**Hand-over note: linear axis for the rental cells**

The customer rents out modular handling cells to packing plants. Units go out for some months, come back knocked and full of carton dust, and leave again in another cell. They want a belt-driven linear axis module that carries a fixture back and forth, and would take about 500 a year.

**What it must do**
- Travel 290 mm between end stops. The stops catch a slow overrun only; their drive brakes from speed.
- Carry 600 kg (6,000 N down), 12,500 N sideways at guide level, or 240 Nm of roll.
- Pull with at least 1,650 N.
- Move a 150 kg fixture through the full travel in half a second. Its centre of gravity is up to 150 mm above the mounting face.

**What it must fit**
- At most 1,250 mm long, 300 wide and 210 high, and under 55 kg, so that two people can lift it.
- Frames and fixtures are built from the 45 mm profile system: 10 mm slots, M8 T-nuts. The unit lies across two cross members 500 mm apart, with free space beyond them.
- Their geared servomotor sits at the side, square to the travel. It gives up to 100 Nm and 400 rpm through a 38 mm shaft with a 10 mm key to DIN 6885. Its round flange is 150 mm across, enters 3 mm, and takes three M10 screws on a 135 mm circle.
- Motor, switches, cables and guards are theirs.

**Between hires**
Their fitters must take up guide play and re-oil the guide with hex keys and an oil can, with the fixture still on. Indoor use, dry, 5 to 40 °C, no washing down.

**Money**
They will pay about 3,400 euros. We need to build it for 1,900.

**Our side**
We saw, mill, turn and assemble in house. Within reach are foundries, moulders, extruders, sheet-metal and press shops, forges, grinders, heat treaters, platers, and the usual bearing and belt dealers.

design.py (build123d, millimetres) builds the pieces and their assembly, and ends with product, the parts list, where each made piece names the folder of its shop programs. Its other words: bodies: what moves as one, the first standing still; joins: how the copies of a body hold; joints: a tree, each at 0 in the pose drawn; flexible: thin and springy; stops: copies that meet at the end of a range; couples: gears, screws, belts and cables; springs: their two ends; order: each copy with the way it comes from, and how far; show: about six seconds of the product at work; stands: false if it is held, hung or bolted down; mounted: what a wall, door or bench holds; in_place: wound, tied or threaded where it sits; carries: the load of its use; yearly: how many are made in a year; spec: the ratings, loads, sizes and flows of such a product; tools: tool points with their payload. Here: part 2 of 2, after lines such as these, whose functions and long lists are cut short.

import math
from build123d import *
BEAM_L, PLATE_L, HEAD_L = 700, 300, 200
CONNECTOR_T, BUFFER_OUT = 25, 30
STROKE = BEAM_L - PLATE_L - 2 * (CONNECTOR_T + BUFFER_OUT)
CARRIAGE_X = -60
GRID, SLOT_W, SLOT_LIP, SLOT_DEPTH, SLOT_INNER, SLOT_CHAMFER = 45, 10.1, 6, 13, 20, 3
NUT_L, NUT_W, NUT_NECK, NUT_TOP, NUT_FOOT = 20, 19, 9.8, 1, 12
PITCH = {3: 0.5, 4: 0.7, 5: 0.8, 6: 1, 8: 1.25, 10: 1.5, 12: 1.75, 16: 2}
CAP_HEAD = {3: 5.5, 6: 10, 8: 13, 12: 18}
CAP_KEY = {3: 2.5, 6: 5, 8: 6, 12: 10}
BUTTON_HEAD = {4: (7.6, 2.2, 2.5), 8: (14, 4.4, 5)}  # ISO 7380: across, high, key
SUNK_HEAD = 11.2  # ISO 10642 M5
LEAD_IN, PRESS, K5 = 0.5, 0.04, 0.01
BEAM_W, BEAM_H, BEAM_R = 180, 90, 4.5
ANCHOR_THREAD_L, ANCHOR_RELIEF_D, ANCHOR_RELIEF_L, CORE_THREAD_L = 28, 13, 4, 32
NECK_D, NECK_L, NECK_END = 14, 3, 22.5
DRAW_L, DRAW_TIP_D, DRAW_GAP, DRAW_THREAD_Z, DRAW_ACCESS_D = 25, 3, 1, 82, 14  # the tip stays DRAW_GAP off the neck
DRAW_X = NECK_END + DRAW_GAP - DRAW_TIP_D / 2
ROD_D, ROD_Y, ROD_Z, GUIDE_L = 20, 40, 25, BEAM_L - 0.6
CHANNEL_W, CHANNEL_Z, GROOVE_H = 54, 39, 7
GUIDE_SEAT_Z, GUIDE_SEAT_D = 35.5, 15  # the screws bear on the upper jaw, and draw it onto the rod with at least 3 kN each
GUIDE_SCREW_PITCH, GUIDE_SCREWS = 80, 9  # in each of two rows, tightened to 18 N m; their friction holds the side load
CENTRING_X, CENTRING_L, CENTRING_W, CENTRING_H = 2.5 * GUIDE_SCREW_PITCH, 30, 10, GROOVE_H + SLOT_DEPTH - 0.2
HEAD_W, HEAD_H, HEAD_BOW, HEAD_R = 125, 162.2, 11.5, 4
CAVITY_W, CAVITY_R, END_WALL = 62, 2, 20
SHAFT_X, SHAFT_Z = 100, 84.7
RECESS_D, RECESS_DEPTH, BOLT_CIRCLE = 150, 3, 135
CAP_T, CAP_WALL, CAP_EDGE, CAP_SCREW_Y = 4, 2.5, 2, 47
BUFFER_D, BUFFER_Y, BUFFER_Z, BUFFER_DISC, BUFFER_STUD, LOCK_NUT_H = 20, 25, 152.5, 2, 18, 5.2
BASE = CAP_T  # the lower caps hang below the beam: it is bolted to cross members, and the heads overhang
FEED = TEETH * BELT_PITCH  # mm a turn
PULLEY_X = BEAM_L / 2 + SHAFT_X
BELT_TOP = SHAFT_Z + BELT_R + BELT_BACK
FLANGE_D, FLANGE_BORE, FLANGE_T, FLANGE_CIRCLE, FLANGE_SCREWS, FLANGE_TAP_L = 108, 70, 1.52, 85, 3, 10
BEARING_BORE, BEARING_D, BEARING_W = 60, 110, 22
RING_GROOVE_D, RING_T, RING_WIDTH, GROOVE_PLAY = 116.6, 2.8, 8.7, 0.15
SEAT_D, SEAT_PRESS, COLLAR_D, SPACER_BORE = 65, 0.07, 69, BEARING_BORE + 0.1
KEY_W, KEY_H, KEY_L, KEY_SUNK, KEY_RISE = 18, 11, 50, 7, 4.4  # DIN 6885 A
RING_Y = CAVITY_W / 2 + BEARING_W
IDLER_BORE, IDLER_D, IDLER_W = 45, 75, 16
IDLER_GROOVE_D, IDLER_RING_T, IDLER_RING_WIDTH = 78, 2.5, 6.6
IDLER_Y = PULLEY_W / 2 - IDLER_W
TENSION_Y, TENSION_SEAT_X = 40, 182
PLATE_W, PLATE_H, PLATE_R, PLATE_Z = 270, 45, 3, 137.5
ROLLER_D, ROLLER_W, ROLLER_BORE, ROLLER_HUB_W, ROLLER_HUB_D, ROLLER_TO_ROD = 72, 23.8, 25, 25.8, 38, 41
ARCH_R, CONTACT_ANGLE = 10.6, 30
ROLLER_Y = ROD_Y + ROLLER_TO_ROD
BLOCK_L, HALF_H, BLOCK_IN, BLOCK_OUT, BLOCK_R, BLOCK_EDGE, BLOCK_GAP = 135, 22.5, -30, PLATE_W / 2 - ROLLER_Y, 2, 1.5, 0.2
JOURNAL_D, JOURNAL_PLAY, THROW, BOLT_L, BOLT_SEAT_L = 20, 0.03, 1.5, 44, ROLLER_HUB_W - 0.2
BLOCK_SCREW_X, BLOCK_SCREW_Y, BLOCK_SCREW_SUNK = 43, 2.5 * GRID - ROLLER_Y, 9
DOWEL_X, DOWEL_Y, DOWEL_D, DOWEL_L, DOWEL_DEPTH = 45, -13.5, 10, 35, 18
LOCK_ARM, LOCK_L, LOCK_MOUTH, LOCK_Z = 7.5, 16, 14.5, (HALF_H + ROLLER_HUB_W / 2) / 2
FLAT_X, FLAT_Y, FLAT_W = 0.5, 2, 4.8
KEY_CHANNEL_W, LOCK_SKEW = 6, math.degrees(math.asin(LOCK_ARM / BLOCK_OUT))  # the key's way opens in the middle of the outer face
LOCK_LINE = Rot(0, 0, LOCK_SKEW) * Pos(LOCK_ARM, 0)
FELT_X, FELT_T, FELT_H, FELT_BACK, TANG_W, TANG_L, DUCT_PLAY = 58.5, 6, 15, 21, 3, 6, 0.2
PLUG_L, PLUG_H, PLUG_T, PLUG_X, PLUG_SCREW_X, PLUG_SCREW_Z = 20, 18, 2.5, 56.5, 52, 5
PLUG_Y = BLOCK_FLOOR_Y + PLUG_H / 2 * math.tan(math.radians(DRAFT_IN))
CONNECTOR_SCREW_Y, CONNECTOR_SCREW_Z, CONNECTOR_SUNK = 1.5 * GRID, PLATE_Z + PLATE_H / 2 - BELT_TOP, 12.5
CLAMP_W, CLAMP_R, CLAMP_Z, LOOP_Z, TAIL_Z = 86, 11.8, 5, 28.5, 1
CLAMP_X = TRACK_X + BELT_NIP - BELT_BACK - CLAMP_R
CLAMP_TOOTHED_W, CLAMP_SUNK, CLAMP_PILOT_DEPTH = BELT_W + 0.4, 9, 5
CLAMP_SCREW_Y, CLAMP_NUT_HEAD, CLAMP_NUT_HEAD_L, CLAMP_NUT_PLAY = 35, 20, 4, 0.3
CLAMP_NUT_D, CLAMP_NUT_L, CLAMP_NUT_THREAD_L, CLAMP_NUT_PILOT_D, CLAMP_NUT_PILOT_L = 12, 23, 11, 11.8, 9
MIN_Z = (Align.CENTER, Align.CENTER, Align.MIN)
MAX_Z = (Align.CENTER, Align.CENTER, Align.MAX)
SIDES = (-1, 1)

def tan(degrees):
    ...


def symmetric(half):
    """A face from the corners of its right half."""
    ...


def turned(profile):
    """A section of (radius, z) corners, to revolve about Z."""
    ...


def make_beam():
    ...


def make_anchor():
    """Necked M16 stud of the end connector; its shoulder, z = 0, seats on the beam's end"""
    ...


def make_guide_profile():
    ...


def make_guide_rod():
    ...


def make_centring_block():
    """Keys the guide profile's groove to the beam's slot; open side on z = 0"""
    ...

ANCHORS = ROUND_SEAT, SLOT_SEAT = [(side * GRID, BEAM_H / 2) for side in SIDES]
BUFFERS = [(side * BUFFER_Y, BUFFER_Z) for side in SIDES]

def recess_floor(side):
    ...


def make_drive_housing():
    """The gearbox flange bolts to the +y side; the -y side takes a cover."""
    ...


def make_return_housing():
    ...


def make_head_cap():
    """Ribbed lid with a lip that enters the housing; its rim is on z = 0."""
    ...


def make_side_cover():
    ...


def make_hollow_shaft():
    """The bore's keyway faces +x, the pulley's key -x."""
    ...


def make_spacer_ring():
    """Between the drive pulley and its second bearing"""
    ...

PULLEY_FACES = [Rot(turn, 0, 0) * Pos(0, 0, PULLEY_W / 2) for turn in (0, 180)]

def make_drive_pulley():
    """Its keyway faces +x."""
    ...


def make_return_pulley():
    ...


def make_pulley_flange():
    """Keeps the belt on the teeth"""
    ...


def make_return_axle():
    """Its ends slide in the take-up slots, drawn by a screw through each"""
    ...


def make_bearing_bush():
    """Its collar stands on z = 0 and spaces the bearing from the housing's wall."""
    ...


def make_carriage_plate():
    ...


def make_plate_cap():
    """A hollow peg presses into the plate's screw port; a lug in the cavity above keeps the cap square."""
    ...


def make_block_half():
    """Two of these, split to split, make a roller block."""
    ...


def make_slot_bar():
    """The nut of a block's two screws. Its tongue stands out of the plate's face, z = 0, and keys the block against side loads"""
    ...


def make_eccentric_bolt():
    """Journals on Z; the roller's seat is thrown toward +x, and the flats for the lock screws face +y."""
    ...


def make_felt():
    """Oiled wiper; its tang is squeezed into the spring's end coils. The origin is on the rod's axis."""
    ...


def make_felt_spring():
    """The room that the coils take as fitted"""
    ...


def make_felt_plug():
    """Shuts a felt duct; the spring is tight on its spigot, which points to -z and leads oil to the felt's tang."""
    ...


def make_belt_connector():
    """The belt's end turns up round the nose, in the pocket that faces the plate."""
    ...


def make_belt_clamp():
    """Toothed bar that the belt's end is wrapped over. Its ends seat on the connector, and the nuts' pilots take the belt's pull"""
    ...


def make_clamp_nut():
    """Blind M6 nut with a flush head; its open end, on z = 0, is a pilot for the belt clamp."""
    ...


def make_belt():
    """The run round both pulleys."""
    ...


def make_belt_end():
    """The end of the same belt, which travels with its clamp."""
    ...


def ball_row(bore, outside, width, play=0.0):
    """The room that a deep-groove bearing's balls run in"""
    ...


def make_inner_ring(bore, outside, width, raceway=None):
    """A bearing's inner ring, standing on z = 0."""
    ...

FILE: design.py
def make_outer_ring(bore, inside, land, outside, width):
    """A bearing's outer ring with its balls and its two sunk seals, standing on z = 0."""
    with BuildPart() as ring:
        Cylinder(outside / 2, width, align=MIN_Z)
        chamfer(ring.edges().filter_by(GeomType.CIRCLE), 2 * LEAD_IN)
        Hole(inside / 2 + 0.05)
        with Locations((0, 0, 0), (0, 0, width)):
            Cylinder(land / 2, 2, mode=Mode.SUBTRACT)
        add(ball_row(bore, outside, width))
    return ring.part


def make_roller():
    """Outer ring of the track roller: its pointed arch touches the rod at two points."""
    shift = ARCH_R - ROD_D / 2
    out, up = shift * math.cos(math.radians(CONTACT_ANGLE)), shift * math.sin(math.radians(CONTACT_ANGLE))
    with BuildPart() as roller:
        Cylinder(ROLLER_D / 2, ROLLER_W)
        chamfer(roller.edges().filter_by(GeomType.CIRCLE), LEAD_IN)
        Hole(ROLLER_HUB_D / 2 + 0.05)
        with BuildSketch(Plane.XZ):
            with Locations((ROLLER_TO_ROD + out, up)):
                Circle(ARCH_R)
            with Locations((ROLLER_TO_ROD + out, -up)):
                Circle(ARCH_R, mode=Mode.INTERSECT)
        revolve(axis=Axis.Z, mode=Mode.SUBTRACT)
    return roller.part


def make_retaining_ring(groove, thickness, width):
    """Internal circlip as it sits in its groove, its eyes toward +x."""
    eye = width / 2
    with BuildPart() as ring:
        with BuildSketch():
            Circle(groove / 2)
            with Locations((width / 4, 0)):
                Circle(groove / 2 - 0.75 * width, mode=Mode.SUBTRACT)
            Rectangle(groove, 2 * width, align=(Align.MIN, Align.CENTER), mode=Mode.SUBTRACT)
            with Locations(*[(groove / 2 - 1.7 * eye, side * 2.6 * eye) for side in SIDES]):
                Circle(eye)
                Circle(0.4 * eye, mode=Mode.SUBTRACT)
        extrude(amount=thickness)
    return ring.part


def make_key():
    with BuildPart() as key:
        with BuildSketch(Plane.YZ):
            SlotOverall(KEY_L, KEY_W, rotation=90)
        extrude(amount=-KEY_H)
    return key.part


def make_buffer():
    """The parabolic rubber body, on z = 0."""
    length = BUFFER_OUT - LOCK_NUT_H - BUFFER_DISC
    with BuildPart() as buffer:
        with BuildSketch(Plane.XZ):
            with BuildLine():
                Polyline((1.5, length), (0, length), (0, 0), (BUFFER_D / 2, 0))
                RadiusArc((BUFFER_D / 2, 0), (1.5, length), -2 * BUFFER_D)
            make_face()
        revolve(axis=Axis.Z)
    return buffer.part


def make_buffer_stud():
    with BuildPart() as stud:
        Cylinder(BUFFER_D / 2, BUFFER_DISC, align=MIN_Z)
        Cylinder(6 / 2, BUFFER_STUD, align=MAX_Z)
    return stud.part


def make_lock_nut():
    with BuildPart() as nut:
        with BuildSketch():
            RegularPolygon(10 / 2, 6, major_radius=False)
            Circle(6 / 2, mode=Mode.SUBTRACT)
        extrude(amount=LOCK_NUT_H)
    return nut.part


def make_t_nut():
    """z = 0 is the profile's face; the slot runs along x."""
    with BuildPart() as nut:
        extrude(Plane.YZ * symmetric([(NUT_NECK / 2, -NUT_TOP), (NUT_NECK / 2, -SLOT_LIP), (NUT_W / 2, -SLOT_LIP),
                                      (NUT_W / 2, SLOT_CHAMFER - NUT_FOOT), (NUT_W / 2 - SLOT_CHAMFER, -NUT_FOOT)]), NUT_L / 2, both=True)
        Hole(8 / 2)
    return nut.part


def make_dowel(diameter, length):
    with BuildPart() as dowel:
        Cylinder(diameter / 2, length, align=MIN_Z)
        chamfer(dowel.edges().filter_by(GeomType.CIRCLE), diameter / 10)
    return dowel.part


def screw(size, length, head, key, socket):
    """A screw whose shank points to -z; head: its corners from the shank up."""
    top, tip = head[-1][1], PITCH[size] / 2
    with BuildPart() as part:
        revolve(turned([(0, -length), (size / 2 - tip, -length), (size / 2, tip - length), *head, (0, top)]), Axis.Z)
        with BuildSketch(Plane.XY.offset(top)):
            RegularPolygon(key / 2, 6, major_radius=False)
        extrude(amount=-socket, mode=Mode.SUBTRACT)
    return part.part


def make_cap_screw(size, length):
    r = CAP_HEAD[size] / 2
    return screw(size, length, [(size / 2, 0), (r, 0), (r, 0.9 * size), (r - 0.1 * size, size)], CAP_KEY[size], 0.55 * size)


def make_sunk_screw():
    return screw(5, 12, [(5 / 2, (5 - SUNK_HEAD) / 2), (SUNK_HEAD / 2, 0)], 3, 2.2)


def make_button_screw(size, length):
    across, high, key = BUTTON_HEAD[size]
    r = across / 2
    return screw(size, length, [(size / 2, 0), (r, 0), (r, 0.15 * high), (0.9 * r, 0.4 * high), (0.42 * r, high)], key, 0.6 * high)


def make_set_screw():
    return screw(4, LOCK_L, [(4 / 2, 0)], 2, 2.5)


def make_head_screw():
    """Set screw with a 90 degree point, its tip on z = 0."""
    r, tip = 12 / 2, DRAW_TIP_D / 2
    with BuildPart() as part:
        revolve(turned([(0, 0), (tip, 0), (r, r - tip), (r, DRAW_L), (0, DRAW_L)]), Axis.Z)
        with BuildSketch(Plane.XY.offset(DRAW_L)):
            RegularPolygon(6 / 2, 6, major_radius=False)
        extrude(amount=-8, mode=Mode.SUBTRACT)
    return part.part


# ---------------------------------------------------------------- places

AXIS = Rot(0, 0, 90) * Pos(0, 0, BASE)  # the middle of the beam's underside, x along the travel
FLIP = Rot(180, 0, 0)
TO_X, TO_MINUS_X, TO_Y = Rot(0, 90, 0), Rot(0, -90, 0), Rot(-90, 0, 0)  # where a piece's +z is to point
ENDS = [Rot(0, 0, 180), Rot(0, 0, 0)]  # drive end, return end
HEADS = [AXIS * end * Pos(BEAM_L / 2, 0) for end in ENDS]
DRIVE, IDLER = [AXIS * Pos(side * PULLEY_X, 0, SHAFT_Z) * TO_Y for side in SIDES]
BOTH_WAYS = [Location(), FLIP]
BEAM, GUIDE = AXIS * Pos(0, 0, BEAM_H / 2), AXIS * Pos(0, 0, BEAM_H)
GUIDE_FIXINGS = [GUIDE * Pos((k - GUIDE_SCREWS // 2) * GUIDE_SCREW_PITCH, side * GRID / 2) for k in range(GUIDE_SCREWS) for side in SIDES]
CAPS = [head * place for head in HEADS for place in (Pos(0, 0, HEAD_H), FLIP)]
COVERS = [HEADS[k] * recess_floor(side).location for k, side in ((0, -1), (1, 1), (1, -1))]
FLANGES = [wheel * face for wheel in (DRIVE, IDLER) for face in PULLEY_FACES]
BUFFER_SEATS = [head * Pos(0, y, z) * TO_MINUS_X for head in HEADS for y, z in BUFFERS]
CARRIAGE = AXIS * Pos(CARRIAGE_X, 0)
BLOCKS = [CARRIAGE * end * Pos(side * BLOCK_L / 2, ROLLER_Y, BEAM_H + ROD_Z) for end in ENDS for side in SIDES]
HALVES = [block * Rot(0, turn, 0) for block in BLOCKS for turn in (180, 0)]  # lower, upper
ROLLERS = [block * Pos(THROW, 0) for block in BLOCKS]
LOCK_TIP = FLAT_Y / math.cos(math.radians(LOCK_SKEW)) - (LOCK_ARM - (4 - PITCH[4]) / 2) * tan(LOCK_SKEW)  # its rim meets the flat
BLOCK_FIXINGS = [block * Pos(side * BLOCK_SCREW_X, BLOCK_SCREW_Y) * FLIP for block in BLOCKS for side in SIDES]
CONNECTORS = [CARRIAGE * end * Pos(PLATE_L / 2, 0, BELT_TOP) for end in ENDS]
CLAMP_FIXINGS = [place * Pos(0, side * CLAMP_SCREW_Y, CONNECTOR_SCREW_Z) for place in CONNECTORS for side in SIDES]
PLATE_CAPS = [CARRIAGE * end * Pos(PLATE_L / 2, side * (PLATE_W - GRID) / 2, PLATE_Z + PLATE_H / 2) * Plane.YZ.location for end in ENDS for side in SIDES]

if __name__ == "__main__":
    anchor, rod, centring_block, t_nut = make_anchor(), make_guide_rod(), make_centring_block(), make_t_nut()
    head_cap, side_cover, flange, bush = make_head_cap(), make_side_cover(), make_pulley_flange(), make_bearing_bush()
    half, bolt, felt, spring, plug = make_block_half(), make_eccentric_bolt(), make_felt(), make_felt_spring(), make_felt_plug()
    plate_cap, connector, clamp, clamp_nut = make_plate_cap(), make_belt_connector(), make_belt_clamp(), make_clamp_nut()
    belt_end, buffer, buffer_stud, lock_nut = make_belt_end(), make_buffer(), make_buffer_stud(), make_lock_nut()
    roller, roller_hub = make_roller(), make_inner_ring(ROLLER_BORE, ROLLER_HUB_D, ROLLER_HUB_W)
    drive_inner = make_inner_ring(BEARING_BORE, 75.5, BEARING_W, ball_row(BEARING_BORE, BEARING_D, BEARING_W, 0.05))
    idler_inner = make_inner_ring(IDLER_BORE, 54.5, IDLER_W, ball_row(IDLER_BORE, IDLER_D, IDLER_W, 0.05))
    drive_outer, idler_outer = make_outer_ring(BEARING_BORE, 75.5, 95, BEARING_D, BEARING_W), make_outer_ring(IDLER_BORE, 54.5, 67, IDLER_D, IDLER_W)
    drive_ring = make_retaining_ring(RING_GROOVE_D, RING_T, RING_WIDTH)
    idler_ring = make_retaining_ring(IDLER_GROOVE_D, IDLER_RING_T, IDLER_RING_WIDTH)
    dowel, slot_bar, head_screw = make_dowel(DOWEL_D, DOWEL_L), make_slot_bar(), make_head_screw()
    guide_screw, tension_screw, block_screw = make_button_screw(8, 45), make_cap_screw(8, 90), make_cap_screw(8, 45)
    plug_screw, clamp_screw, connector_screw = make_cap_screw(3, 8), make_cap_screw(6, 16), make_cap_screw(12, 35)
    sunk_screw, button_screw, set_screw = make_sunk_screw(), make_button_screw(4, 10), make_set_screw()
    assembly = Compound(children=[
        BEAM * make_beam(),  # Beam-1
        *[head * Pos(0, y, z) * TO_X * anchor for head in HEADS for y, z in ANCHORS],  # Anchor
        GUIDE * make_guide_profile(),  # Guide profile-1
        *[GUIDE * Pos(0, side * ROD_Y, ROD_Z) * TO_X * rod for side in SIDES],  # Guide rod
        *[GUIDE * end * Pos(CENTRING_X, side * GRID / 2, GROOVE_H - CENTRING_H) * centring_block for end in ENDS for side in SIDES],  # Centring block
        *[place * t_nut for place in GUIDE_FIXINGS],  # T-nut
        *[place * Pos(0, 0, GUIDE_SEAT_Z) * guide_screw for place in GUIDE_FIXINGS],  # Guide screw
        HEADS[0] * make_drive_housing(),  # Drive housing-1
        HEADS[1] * make_return_housing(),  # Return housing-1
        *[head * Pos(DRAW_X, y, z + NECK_D / 2 + DRAW_GAP) * head_screw for head in HEADS for y, z in ANCHORS],  # Head screw
        *[place * head_cap for place in CAPS],  # Head cap
        *[place * Pos(SHAFT_X, side * CAP_SCREW_Y, CAP_T) * sunk_screw for place in CAPS for side in SIDES],  # Cover screw
        *[place * side_cover for place in COVERS],  # Side cover
        *[place * spot * Pos(0, 0, RECESS_DEPTH) * sunk_screw for place in COVERS for spot in PolarLocations(BOLT_CIRCLE / 2, 3)],  # Cover screw
        *[place * lock_nut for place in BUFFER_SEATS],  # Buffer nut
        *[place * Pos(0, 0, LOCK_NUT_H) * buffer_stud for place in BUFFER_SEATS],  # Buffer stud
        *[place * Pos(0, 0, LOCK_NUT_H + BUFFER_DISC) * buffer for place in BUFFER_SEATS],  # Buffer
        DRIVE * make_hollow_shaft(),  # Hollow shaft-1
        DRIVE * Pos(KEY_SUNK - SEAT_D / 2, 0) * make_key(),  # Parallel key-1
        DRIVE * Rot(0, 0, 180) * make_drive_pulley(),  # Drive pulley-1
        DRIVE * Pos(0, 0, -CAVITY_W / 2) * make_spacer_ring(),  # Spacer ring-1
        *[DRIVE * way * Pos(0, 0, CAVITY_W / 2) * drive_inner for way in BOTH_WAYS],  # Drive bearing inner ring
        *[DRIVE * way * Pos(0, 0, CAVITY_W / 2) * drive_outer for way in BOTH_WAYS],  # Drive bearing outer ring
        *[DRIVE * way * Pos(0, 0, RING_Y + GROOVE_PLAY / 2) * drive_ring for way in BOTH_WAYS],  # Drive circlip
        IDLER * make_return_pulley(),  # Return pulley-1
        IDLER * make_return_axle(),  # Return axle-1
        *[IDLER * way * Pos(0, 0, IDLER_Y - IDLER_RING_T) * idler_ring for way in BOTH_WAYS],  # Return circlip
        *[IDLER * way * Pos(0, 0, IDLER_Y) * idler_inner for way in BOTH_WAYS],  # Return bearing inner ring
        *[IDLER * way * Pos(0, 0, IDLER_Y) * idler_outer for way in BOTH_WAYS],  # Return bearing outer ring
        *[IDLER * face * bush for face in PULLEY_FACES],  # Bearing bush
        *[HEADS[1] * Pos(TENSION_SEAT_X, side * TENSION_Y, SHAFT_Z) * TO_X * tension_screw for side in SIDES],  # Tension screw
        *[place * flange for place in FLANGES],  # Pulley flange
        *[place * spot * Pos(0, 0, FLANGE_T) * button_screw for place in FLANGES for spot in PolarLocations(FLANGE_CIRCLE / 2, FLANGE_SCREWS)],  # Flange screw
        AXIS * Pos(0, 0, SHAFT_Z) * TO_Y * make_belt(),  # Belt-1
        CARRIAGE * Pos(0, 0, PLATE_Z) * make_carriage_plate(),  # Carriage plate-1
        *[place * plate_cap for place in PLATE_CAPS],  # Plate cap
        *[place * half for place in HALVES],  # Block half
        *[block * Pos(side * DOWEL_X, DOWEL_Y, -DOWEL_L / 2) * dowel for block in BLOCKS for side in SIDES],  # Block dowel
        *[block * bolt for block in BLOCKS],  # Eccentric bolt
        *[place * Pos(0, 0, -ROLLER_HUB_W / 2) * roller_hub for place in ROLLERS],  # Roller inner ring
        *[place * roller for place in ROLLERS],  # Roller
        *[place * LOCK_LINE * Pos(0, LOCK_TIP + LOCK_L, LOCK_Z) * TO_Y * set_screw for place in HALVES],  # Lock screw
        *[place * Plane((FELT_X - FELT_T / 2, -ROLLER_TO_ROD, 0), (0, 1, 0), (1, 0, 0)).location * felt for place in HALVES],  # Felt
        *[place * Pos(FELT_X, FELT_BACK) * TO_Y * spring for place in HALVES],  # Felt spring
        *[place * Pos(FELT_X, PLUG_Y) * TO_Y * plug for place in HALVES],  # Felt plug
        *[place * Pos(PLUG_SCREW_X, PLUG_Y + PLUG_T, PLUG_SCREW_Z) * TO_Y * plug_screw for place in HALVES],  # Plug screw
        *[block * Pos(0, BLOCK_SCREW_Y, HALF_H) * FLIP * slot_bar for block in BLOCKS],  # Slot bar
        *[place * Pos(0, 0, HALF_H - BLOCK_SCREW_SUNK) * block_screw for place in BLOCK_FIXINGS],  # Block screw
        *[place * connector for place in CONNECTORS],  # Belt connector
        *[place * belt_end for place in CONNECTORS],  # Belt end
        *[place * clamp for place in CONNECTORS],  # Belt clamp
        *[place * Pos(CONNECTOR_T - CLAMP_NUT_L, 0) * TO_MINUS_X * clamp_nut for place in CLAMP_FIXINGS],  # Clamp nut
        *[place * Pos(CLAMP_X - CLAMP_R + CLAMP_SUNK, 0) * TO_MINUS_X * clamp_screw for place in CLAMP_FIXINGS],  # Clamp screw
        *[place * Pos(CONNECTOR_T - CONNECTOR_SUNK, side * CONNECTOR_SCREW_Y, CONNECTOR_SCREW_Z) * TO_X * connector_screw for place in CONNECTORS for side in SIDES],  # Connector screw
    ])


# ---------------------------------------------------------------- product

def copies(name, first, last=None):
    """Name-first to Name-last; with one number."""
    first, last = (1, first) if last is None else (first, last)
    return [f"{name}-{k}" for k in range(first, last + 1)]


def made(name, material, finish, **more):
    return {name: {"folder": name.lower().replace(" ", "_"), "material": material, "finish": finish, **more}}


def thread(male, size, start, end):
    return {"male": male, "d": size, "pitch": PITCH[size], "from": start, "to": end}


def put(names, way=None, travel=None):
    step = {"put": [names] if isinstance(names, str) else names}
    return step | {"from": way, "travel": travel} if way else step


UP, DOWN, NEAR, FAR, DRIVE_END, RETURN_END = [0, 0, 1], [0, 0, -1], [1, 0, 0], [-1, 0, 0], [0, -1, 0], [0, 1, 0]
TRAVEL = [-STROKE / 2 - CARRIAGE_X, STROKE / 2 - CARRIAGE_X]
EXTRUDED, ANODISED, DARK_PLASTIC, TURNING_STEEL = "aluminium 6063-T6", "aluminium", "#4a4a4c plastic", "free-cutting steel 11SMnPb30"
BELT = f"toothed belt 50 AT10, polyurethane with steel cords, open length {2 * BEAM_L - PLATE_L + 880}"
ROLLER = "track roller bearing LFR5206-20-2Z, 25 x 72 x 25.8"
LOCKED = " with polyamide locking patch"
BUFFER = "parabolic rubber buffer 20 x 25 with M6 x 18 stud"
DRIVE_BEARING, RETURN_BEARING = "ball bearing 6212-2RS, 60 x 110 x 22", "ball bearing 6009-2RS C3, 45 x 75 x 16"


def bearing(name, k):
    return [f"{name} bearing inner ring-{k}", f"{name} bearing outer ring-{k}"]


def bushed_bearing_steps(k, outward):
    """The bush is pressed in with the inner ring on an anvil; a sleeve on the outer ring then presses the bearing into the pulley."""
    return [{"group": f"bushed bearing {k}", "steps": [put(bearing("Return", k)), put(f"Bearing bush-{k}", outward, 40)]},
            put(f"@bushed bearing {k}", outward, 30)]


def block_steps(k):
    """Roller block k, built aside."""
    lower, upper = 2 * k - 1, 2 * k
    return {"group": f"block {k}", "steps": [
        put(f"Eccentric bolt-{k}"),
        put([f"Roller inner ring-{k}", f"Roller-{k}"], UP, 50),
        put(f"Block half-{lower}", DOWN, 40),
        put(copies("Block dowel", lower, upper), UP, 60),
        put(f"Block half-{upper}", UP, 40),
        put(f"Lock screw-{lower}", lock_way(lower), 60),
        put(f"Lock screw-{upper}", lock_way(upper), 60)]}


def lock_way(k):
    """Outward along lock screw k."""
    line = HALVES[k - 1] * LOCK_LINE
    return list((line * Pos(0, 1)).position - line.position)


def wiper_steps(k):
    """A wiper goes in, and is drawn out by its plug, with the carriage on the rods."""
    outward, inward = (NEAR, FAR) if k <= 4 else (FAR, NEAR)
    return [{"group": f"wiper {k}", "steps": [put(f"Felt plug-{k}"), put(f"Felt spring-{k}", inward, 20), put(f"Felt-{k}", inward, 20)]},
            put(f"@wiper {k}", outward, 100),
            put(f"Plug screw-{k}", outward, 30)]


def connector_steps(k, outward, inward):
    return [{"group": f"loop {k}", "steps": [put(f"Belt end-{k}"), put(f"Belt clamp-{k}", NEAR, CLAMP_W)]},
            {"group": f"connector {k}", "steps": [
                put(f"Belt connector-{k}"),
                put(copies("Clamp nut", 2 * k - 1, 2 * k), outward, 30),
                put(f"@loop {k}", inward, 30),
                put(copies("Clamp screw", 2 * k - 1, 2 * k), inward, 30)]},
            put(f"@connector {k}", outward, 30),
            put(copies("Connector screw", 2 * k - 1, 2 * k), outward, 50)]


# The bare axis has no motor, brake, switch, cable or guard: the user's geared servomotor takes the hollow shaft,
# and the user's machine fences off the belt and the gaps between carriage and heads.
product = {
    "name": "Belt-driven cam roller axis LF20S",
    "yearly": 500,
    "pieces": {
        **made("Beam", EXTRUDED, ANODISED, threads=[thread(False, 16, [end * BEAM_L / 2, y, 0], [end * (BEAM_L / 2 - CORE_THREAD_L), y, 0])
                                                    for end in SIDES for y, z in ANCHORS]),
        **made("Anchor", "steel C45", "zinc steel", threads=[thread(True, 16, [0, 0, -ANCHOR_RELIEF_L], [0, 0, -ANCHOR_THREAD_L])]),
        **made("Guide profile", EXTRUDED, ANODISED),
        **made("Guide rod", "stainless steel 420", "stainless steel"),
        **made("Centring block", "PA6", "black plastic"),
        **made("Drive housing", EXTRUDED, ANODISED),
        **made("Return housing", EXTRUDED, ANODISED),
        **made("Head cap", "PA6-GF30", DARK_PLASTIC),
        **made("Side cover", "PA6-GF30", DARK_PLASTIC),
        **made("Hollow shaft", "steel C45", "zinc steel"),
        **made("Spacer ring", TURNING_STEEL, "blackened steel"),
        **made("Drive pulley", "aluminium 6061-T6", "aluminium"),
        **made("Return pulley", "aluminium 6061-T6", "aluminium"),
        **made("Pulley flange", "stainless steel 304", "stainless steel"),
        **made("Return axle", "steel C45", "blackened steel"),
        **made("Bearing bush", TURNING_STEEL, "blackened steel"),
        **made("Carriage plate", EXTRUDED, ANODISED),
        **made("Plate cap", "PA6", DARK_PLASTIC),
        **made("Block half", "aluminium A380", "aluminium"),
        **made("Eccentric bolt", "alloy steel 42CrMo4", "blackened steel"),
        **made("Felt", "felt", "felt"),
        **made("Felt spring", "stainless steel 301", "stainless steel"),
        **made("Felt plug", "PA6", "#e4e4e0 plastic"),
        **made("Belt connector", "aluminium 6061-T6", "#4a4a4c paint"),
        **made("Belt clamp", "aluminium 6061-T6", "aluminium"),
        **made("Clamp nut", TURNING_STEEL, "zinc steel"),
        **made("Slot bar", "steel C45", "zinc steel"),
        "Belt": {"bought": BELT, "material": "TPU", "finish": "#454547 plastic", "grams": 525},
        "Belt end": {"bought": "clamped end of the " + BELT, "material": "TPU", "finish": "#454547 plastic", "grams": 30},
        "Roller": {"bought": ROLLER, "material": "bearing steel 100Cr6", "finish": "steel", "grams": 320},
        "Roller inner ring": {"bought": ROLLER, "material": "bearing steel 100Cr6", "finish": "steel", "grams": 115},
        "Drive bearing inner ring": {"bought": DRIVE_BEARING, "material": "bearing steel 100Cr6", "finish": "steel", "grams": 260},
        "Drive bearing outer ring": {"bought": DRIVE_BEARING, "material": "bearing steel 100Cr6", "finish": "steel", "grams": 530},
        "Return bearing inner ring": {"bought": RETURN_BEARING, "material": "bearing steel 100Cr6", "finish": "steel", "grams": 85},
        "Return bearing outer ring": {"bought": RETURN_BEARING, "material": "bearing steel 100Cr6", "finish": "steel", "grams": 160},
        "Drive circlip": {"bought": "internal circlip ANSI B27.7M 3BM1-110, 110 x 2.8", "material": "spring steel", "finish": "blackened steel", "flexible": True, "grams": 50},
        "Return circlip": {"bought": "circlip DIN 472 75 x 2.5", "material": "spring steel", "finish": "blackened steel", "flexible": True, "grams": 19},
        "Parallel key": {"bought": "parallel key DIN 6885 A 18 x 11 x 50", "material": "steel C45", "finish": "steel", "grams": 72},
        "Buffer": {"bought": BUFFER, "material": "rubber NR", "finish": "black rubber", "grams": 5},
        "Buffer stud": {"bought": BUFFER, "material": "mild steel S235", "finish": "zinc steel", "grams": 9,
                        "threads": [thread(True, 6, [0, 0, 0], [0, 0, -BUFFER_STUD])]},
        "T-nut": {"bought": "T-nut M8 for the 10 mm slot", "material": "mild steel S235", "finish": "zinc steel", "grams": 20,
                  "threads": [thread(False, 8, [0, 0, -NUT_TOP], [0, 0, -NUT_FOOT])]},
        "Buffer nut": {"bought": "ISO4032 M6"},
        "Block dowel": {"bought": "ISO2338 10x35"},
        "Guide screw": {"bought": "ISO7380 M8x45" + LOCKED, "finish": "zinc steel"},
        "Head screw": {"bought": "cone-point set screw DIN 914 M12x25" + LOCKED, "material": "alloy steel 42CrMo4", "finish": "blackened steel", "grams": 16,
                       "threads": [thread(True, 12, [0, 0, DRAW_L], [0, 0, (12 - DRAW_TIP_D) / 2])]},
        "Tension screw": {"bought": "ISO4762 M8x90 threaded to the head," + LOCKED, "finish": "zinc steel"},
        "Block screw": {"bought": "ISO4762 M8x45" + LOCKED, "finish": "zinc steel"},
        "Plug screw": {"bought": "ISO4762 M3x8" + LOCKED, "finish": "zinc steel"},
        "Clamp screw": {"bought": "ISO4762 M6x16" + LOCKED, "finish": "zinc steel"},
        "Connector screw": {"bought": "ISO4762 M12x35" + LOCKED, "finish": "zinc steel"},
        "Cover screw": {"bought": "ISO10642 M5x12" + LOCKED, "finish": "zinc steel"},
        "Flange screw": {"bought": "ISO7380 M4x10" + LOCKED, "finish": "zinc steel"},
        "Lock screw": {"bought": "ISO4026 M4x16" + LOCKED},
    },
    "bodies": {
        "frame": ["Beam-1"],
        "carriage": ["Carriage plate-1", *copies("Slot bar", 4),
                     *[c for name in ("Belt connector", "Belt end", "Belt clamp") for c in copies(name, 2)],
                     *[c for name in ("Plate cap", "Eccentric bolt", "Roller inner ring", "Clamp nut", "Clamp screw", "Connector screw") for c in copies(name, 4)],
                     *[c for name in ("Block half", "Block dowel", "Block screw", "Lock screw", "Felt", "Felt spring", "Felt plug", "Plug screw") for c in copies(name, 8)]],
        "drive shaft": ["Hollow shaft-1", "Parallel key-1", "Drive pulley-1", "Spacer ring-1", *copies("Drive bearing inner ring", 2),
                        *copies("Pulley flange", 2), *copies("Flange screw", 6)],
        "return pulley": ["Return pulley-1", *copies("Return circlip", 2), *copies("Return bearing outer ring", 2),
                          *copies("Pulley flange", 3, 4), *copies("Flange screw", 7, 12)],
        **{f"roller {k}": [f"Roller-{k}"] for k in range(1, 5)},
    },
    "joins": [
        *[[c, "Guide profile-1", how] for c in copies("Guide rod", 2) for how in ("clamp", "snap")],
        *[[c, "Guide profile-1", "press"] for c in copies("Centring block", 4)],
        *[[c, "Hollow shaft-1", "press"] for c in ["Drive pulley-1", *copies("Drive bearing inner ring", 2)]],
        *[[c, "Return pulley-1", "press"] for c in copies("Return bearing outer ring", 2)],
        *[[f"Bearing bush-{k}", f"Return bearing inner ring-{k}", "press"] for k in (1, 2)],
        *[[c, "Carriage plate-1", "press"] for c in copies("Plate cap", 4)],
        *[[f"Eccentric bolt-{k}", f"Roller inner ring-{k}", "press"] for k in range(1, 5)],
        *[[f"Felt spring-{k}", f"{name}-{k}", "press"] for k in range(1, 9) for name in ("Felt plug", "Felt")],
        *[[c, f"Belt connector-{k}", "press"] for k in (1, 2) for c in copies("Clamp nut", 2 * k - 1, 2 * k)],
    ],
    "joints": [
        {"name": "travel", "type": "slide", "on": "frame", "moves": "carriage", "at": [0, CARRIAGE_X, BASE + BEAM_H + ROD_Z], "axis": RETURN_END, "range": TRAVEL},
        {"name": "drive", "type": "hinge", "on": "frame", "moves": "drive shaft", "at": list(DRIVE.position), "axis": FAR, "range": [360 * x / FEED for x in TRAVEL]},
        {"name": "return", "type": "hinge", "on": "frame", "moves": "return pulley", "at": list(IDLER.position), "axis": FAR},
        *[{"name": f"roller {k}", "type": "hinge", "on": "carriage", "moves": f"roller {k}", "at": list(place.position), "axis": UP} for k, place in enumerate(ROLLERS, 1)],
    ],
    # The buffers take a slow overrun only; the user's drive brakes from full speed.
    "stops": [{"joint": "travel", "at": TRAVEL[0], "between": ["Belt connector-1", "Buffer-1"]},
              {"joint": "travel", "at": TRAVEL[1], "between": ["Belt connector-2", "Buffer-3"]}],
    "couples": [
        {"follows": "return", "drive": "drive", "between": ["Return pulley-1", "Drive pulley-1"], "belt": "Belt-1"},
        *[{"follows": f"roller {k}", "drive": "travel", "between": [f"Roller-{k}", f"Guide rod-{(k + 1) // 2}"], "friction": True} for k in range(1, 5)],
        {"follows": "travel", "drive": "drive", "ratio": FEED / 360, "between": ["Belt end-1", "Drive pulley-1"], "belt": "Belt-1"},
    ],
    "springs": [{"copy": f"Felt spring-{k}", "from": ["carriage", list((place * Pos(FELT_X, FELT_BACK)).position)],
                 "to": ["carriage", list((place * Pos(FELT_X, PLUG_Y)).position)]} for k, place in enumerate(HALVES, 1)],
    "order": [
        put("Beam-1"),
        put(copies("T-nut", 2 * GUIDE_SCREWS), RETURN_END, BEAM_L),
        put(copies("Anchor", 2), DRIVE_END, 40),
        put(copies("Anchor", 3, 4), RETURN_END, 40),

        {"group": "guide", "steps": [put("Guide profile-1"), put("Guide rod-1", NEAR, 30), put("Guide rod-2", FAR, 30), put(copies("Centring block", 4), DOWN, 20)]},
        put("@guide", UP, 30),
        put(copies("Guide screw", 2 * GUIDE_SCREWS), UP, 60),
        *[block_steps(k) for k in range(1, 5)],
        {"group": "carriage", "steps": [
            put("Carriage plate-1"),
            put(copies("Slot bar", 4), RETURN_END, PLATE_L),
            *[put(f"@block {k}", DOWN, 30) for k in range(1, 5)],
            put(copies("Block screw", 8), DOWN, 60),
            put(copies("Plate cap", 2), DRIVE_END, 20),
            put(copies("Plate cap", 3, 4), RETURN_END, 20)]},
        put("@carriage", DRIVE_END, 500),  # the rollers are then set by their lock screws, anywhere in the stroke
        *[step for k in range(1, 9) for step in wiper_steps(k)],
        {"group": "drive cartridge", "steps": [
            put("Hollow shaft-1"),
            put("Parallel key-1", DRIVE_END, 20),
            put("Drive pulley-1", NEAR, 100),
            put("Pulley flange-1", FAR, 40), put(copies("Flange screw", 3), FAR, 50),
            put("Pulley flange-2", NEAR, 40), put(copies("Flange screw", 4, 6), NEAR, 50),
            put("Spacer ring-1", NEAR, 40),
            put(bearing("Drive", 1), FAR, 40), put(bearing("Drive", 2), NEAR, 40)]},
        {"group": "drive head", "steps": [
            put("Drive housing-1"), put("Drive circlip-1", FAR, 20), put("@drive cartridge", NEAR, 140), put("Drive circlip-2", NEAR, 20)]},
        put("@drive head", DRIVE_END, 60),
        {"group": "idler", "steps": [
            put("Return pulley-1"),
            put("Return circlip-1", FAR, 30), put("Return circlip-2", NEAR, 30),
            *bushed_bearing_steps(1, FAR), *bushed_bearing_steps(2, NEAR),
            put("Pulley flange-3", FAR, 20), put(copies("Flange screw", 7, 9), FAR, 20),
            put("Pulley flange-4", NEAR, 20), put(copies("Flange screw", 10, 12), NEAR, 20)]},
        {"group": "return head", "steps": [
            put("Return housing-1"), put("@idler", UP, 150), put("Return axle-1", NEAR, 130), put(copies("Tension screw", 2), RETURN_END, 120)]},
        put("@return head", RETURN_END, 60),
        put(copies("Head screw", 4), UP, 130),
        {"put": ["Belt-1"], "in_place": "threaded"},  # slack at first, and drawn to 2,000 N a run once both connectors are on
        *connector_steps(1, DRIVE_END, RETURN_END),
        *connector_steps(2, RETURN_END, DRIVE_END),
        *[step for k, way in ((1, RETURN_END), (2, RETURN_END), (3, DRIVE_END), (4, DRIVE_END)) for step in (
            {"group": f"buffer {k}", "steps": [put([f"Buffer-{k}", f"Buffer stud-{k}"]), put(f"Buffer nut-{k}", [-v for v in way], 25)]},
            put(f"@buffer {k}", way, 25))],
        put(copies("Side cover", 2), FAR, 20), put(copies("Cover screw", 9, 14), FAR, 20),
        put("Side cover-3", NEAR, 20), put(copies("Cover screw", 15, 17), NEAR, 20),
        put(["Head cap-1", "Head cap-3"], UP, 20), put(copies("Cover screw", 2) + copies("Cover screw", 5, 6), UP, 20),
        put(["Head cap-2", "Head cap-4"], DOWN, 20), put(copies("Cover screw", 3, 4) + copies("Cover screw", 7, 8), DOWN, 20),
    ],
    "show": [{"move": {"drive": 360 * x / FEED}, "seconds": seconds} for x, seconds in ((TRAVEL[1], 1.4), (TRAVEL[0], 1.7), (TRAVEL[1], 1.7), (0, 1.4))],
    "tools": [{"on": "Carriage plate-1", "at": [0, CARRIAGE_X, BASE + PLATE_Z + PLATE_H], "payload_kg": 600}],
    "carries": [{"on": ["Carriage plate-1"], "newtons": 6000}],
    "stands": False,
    "mounted": ["Beam-1"],
    "spec": {
        "size": [BEAM_L + 2 * HEAD_L, PLATE_W, BASE + PLATE_Z + PLATE_H],
        "grams": 49000,
        "mates": [["Drive housing-1", f"PCD {BOLT_CIRCLE}"]],
        "work": [{"drive": "drive", "by": "motor", "out": "travel", "travel": STROKE, "newtons": 1650, "rated": 100000}],
        "loads": [{"on": "Carriage plate-1", "newtons": 6000, "way": DOWN},
                  {"on": "Carriage plate-1", "newtons": 12500, "way": FAR, "at": [0, CARRIAGE_X, BASE + BEAM_H + ROD_Z]},  # rated in the rods' plane
                  {"on": "Carriage plate-1", "newtons": 2000, "way": DOWN, "at": [120, CARRIAGE_X, BASE + PLATE_Z + PLATE_H]},  # 240 N m of roll
                  {"joint": "drive", "newton_metres": 100}],
    },
}
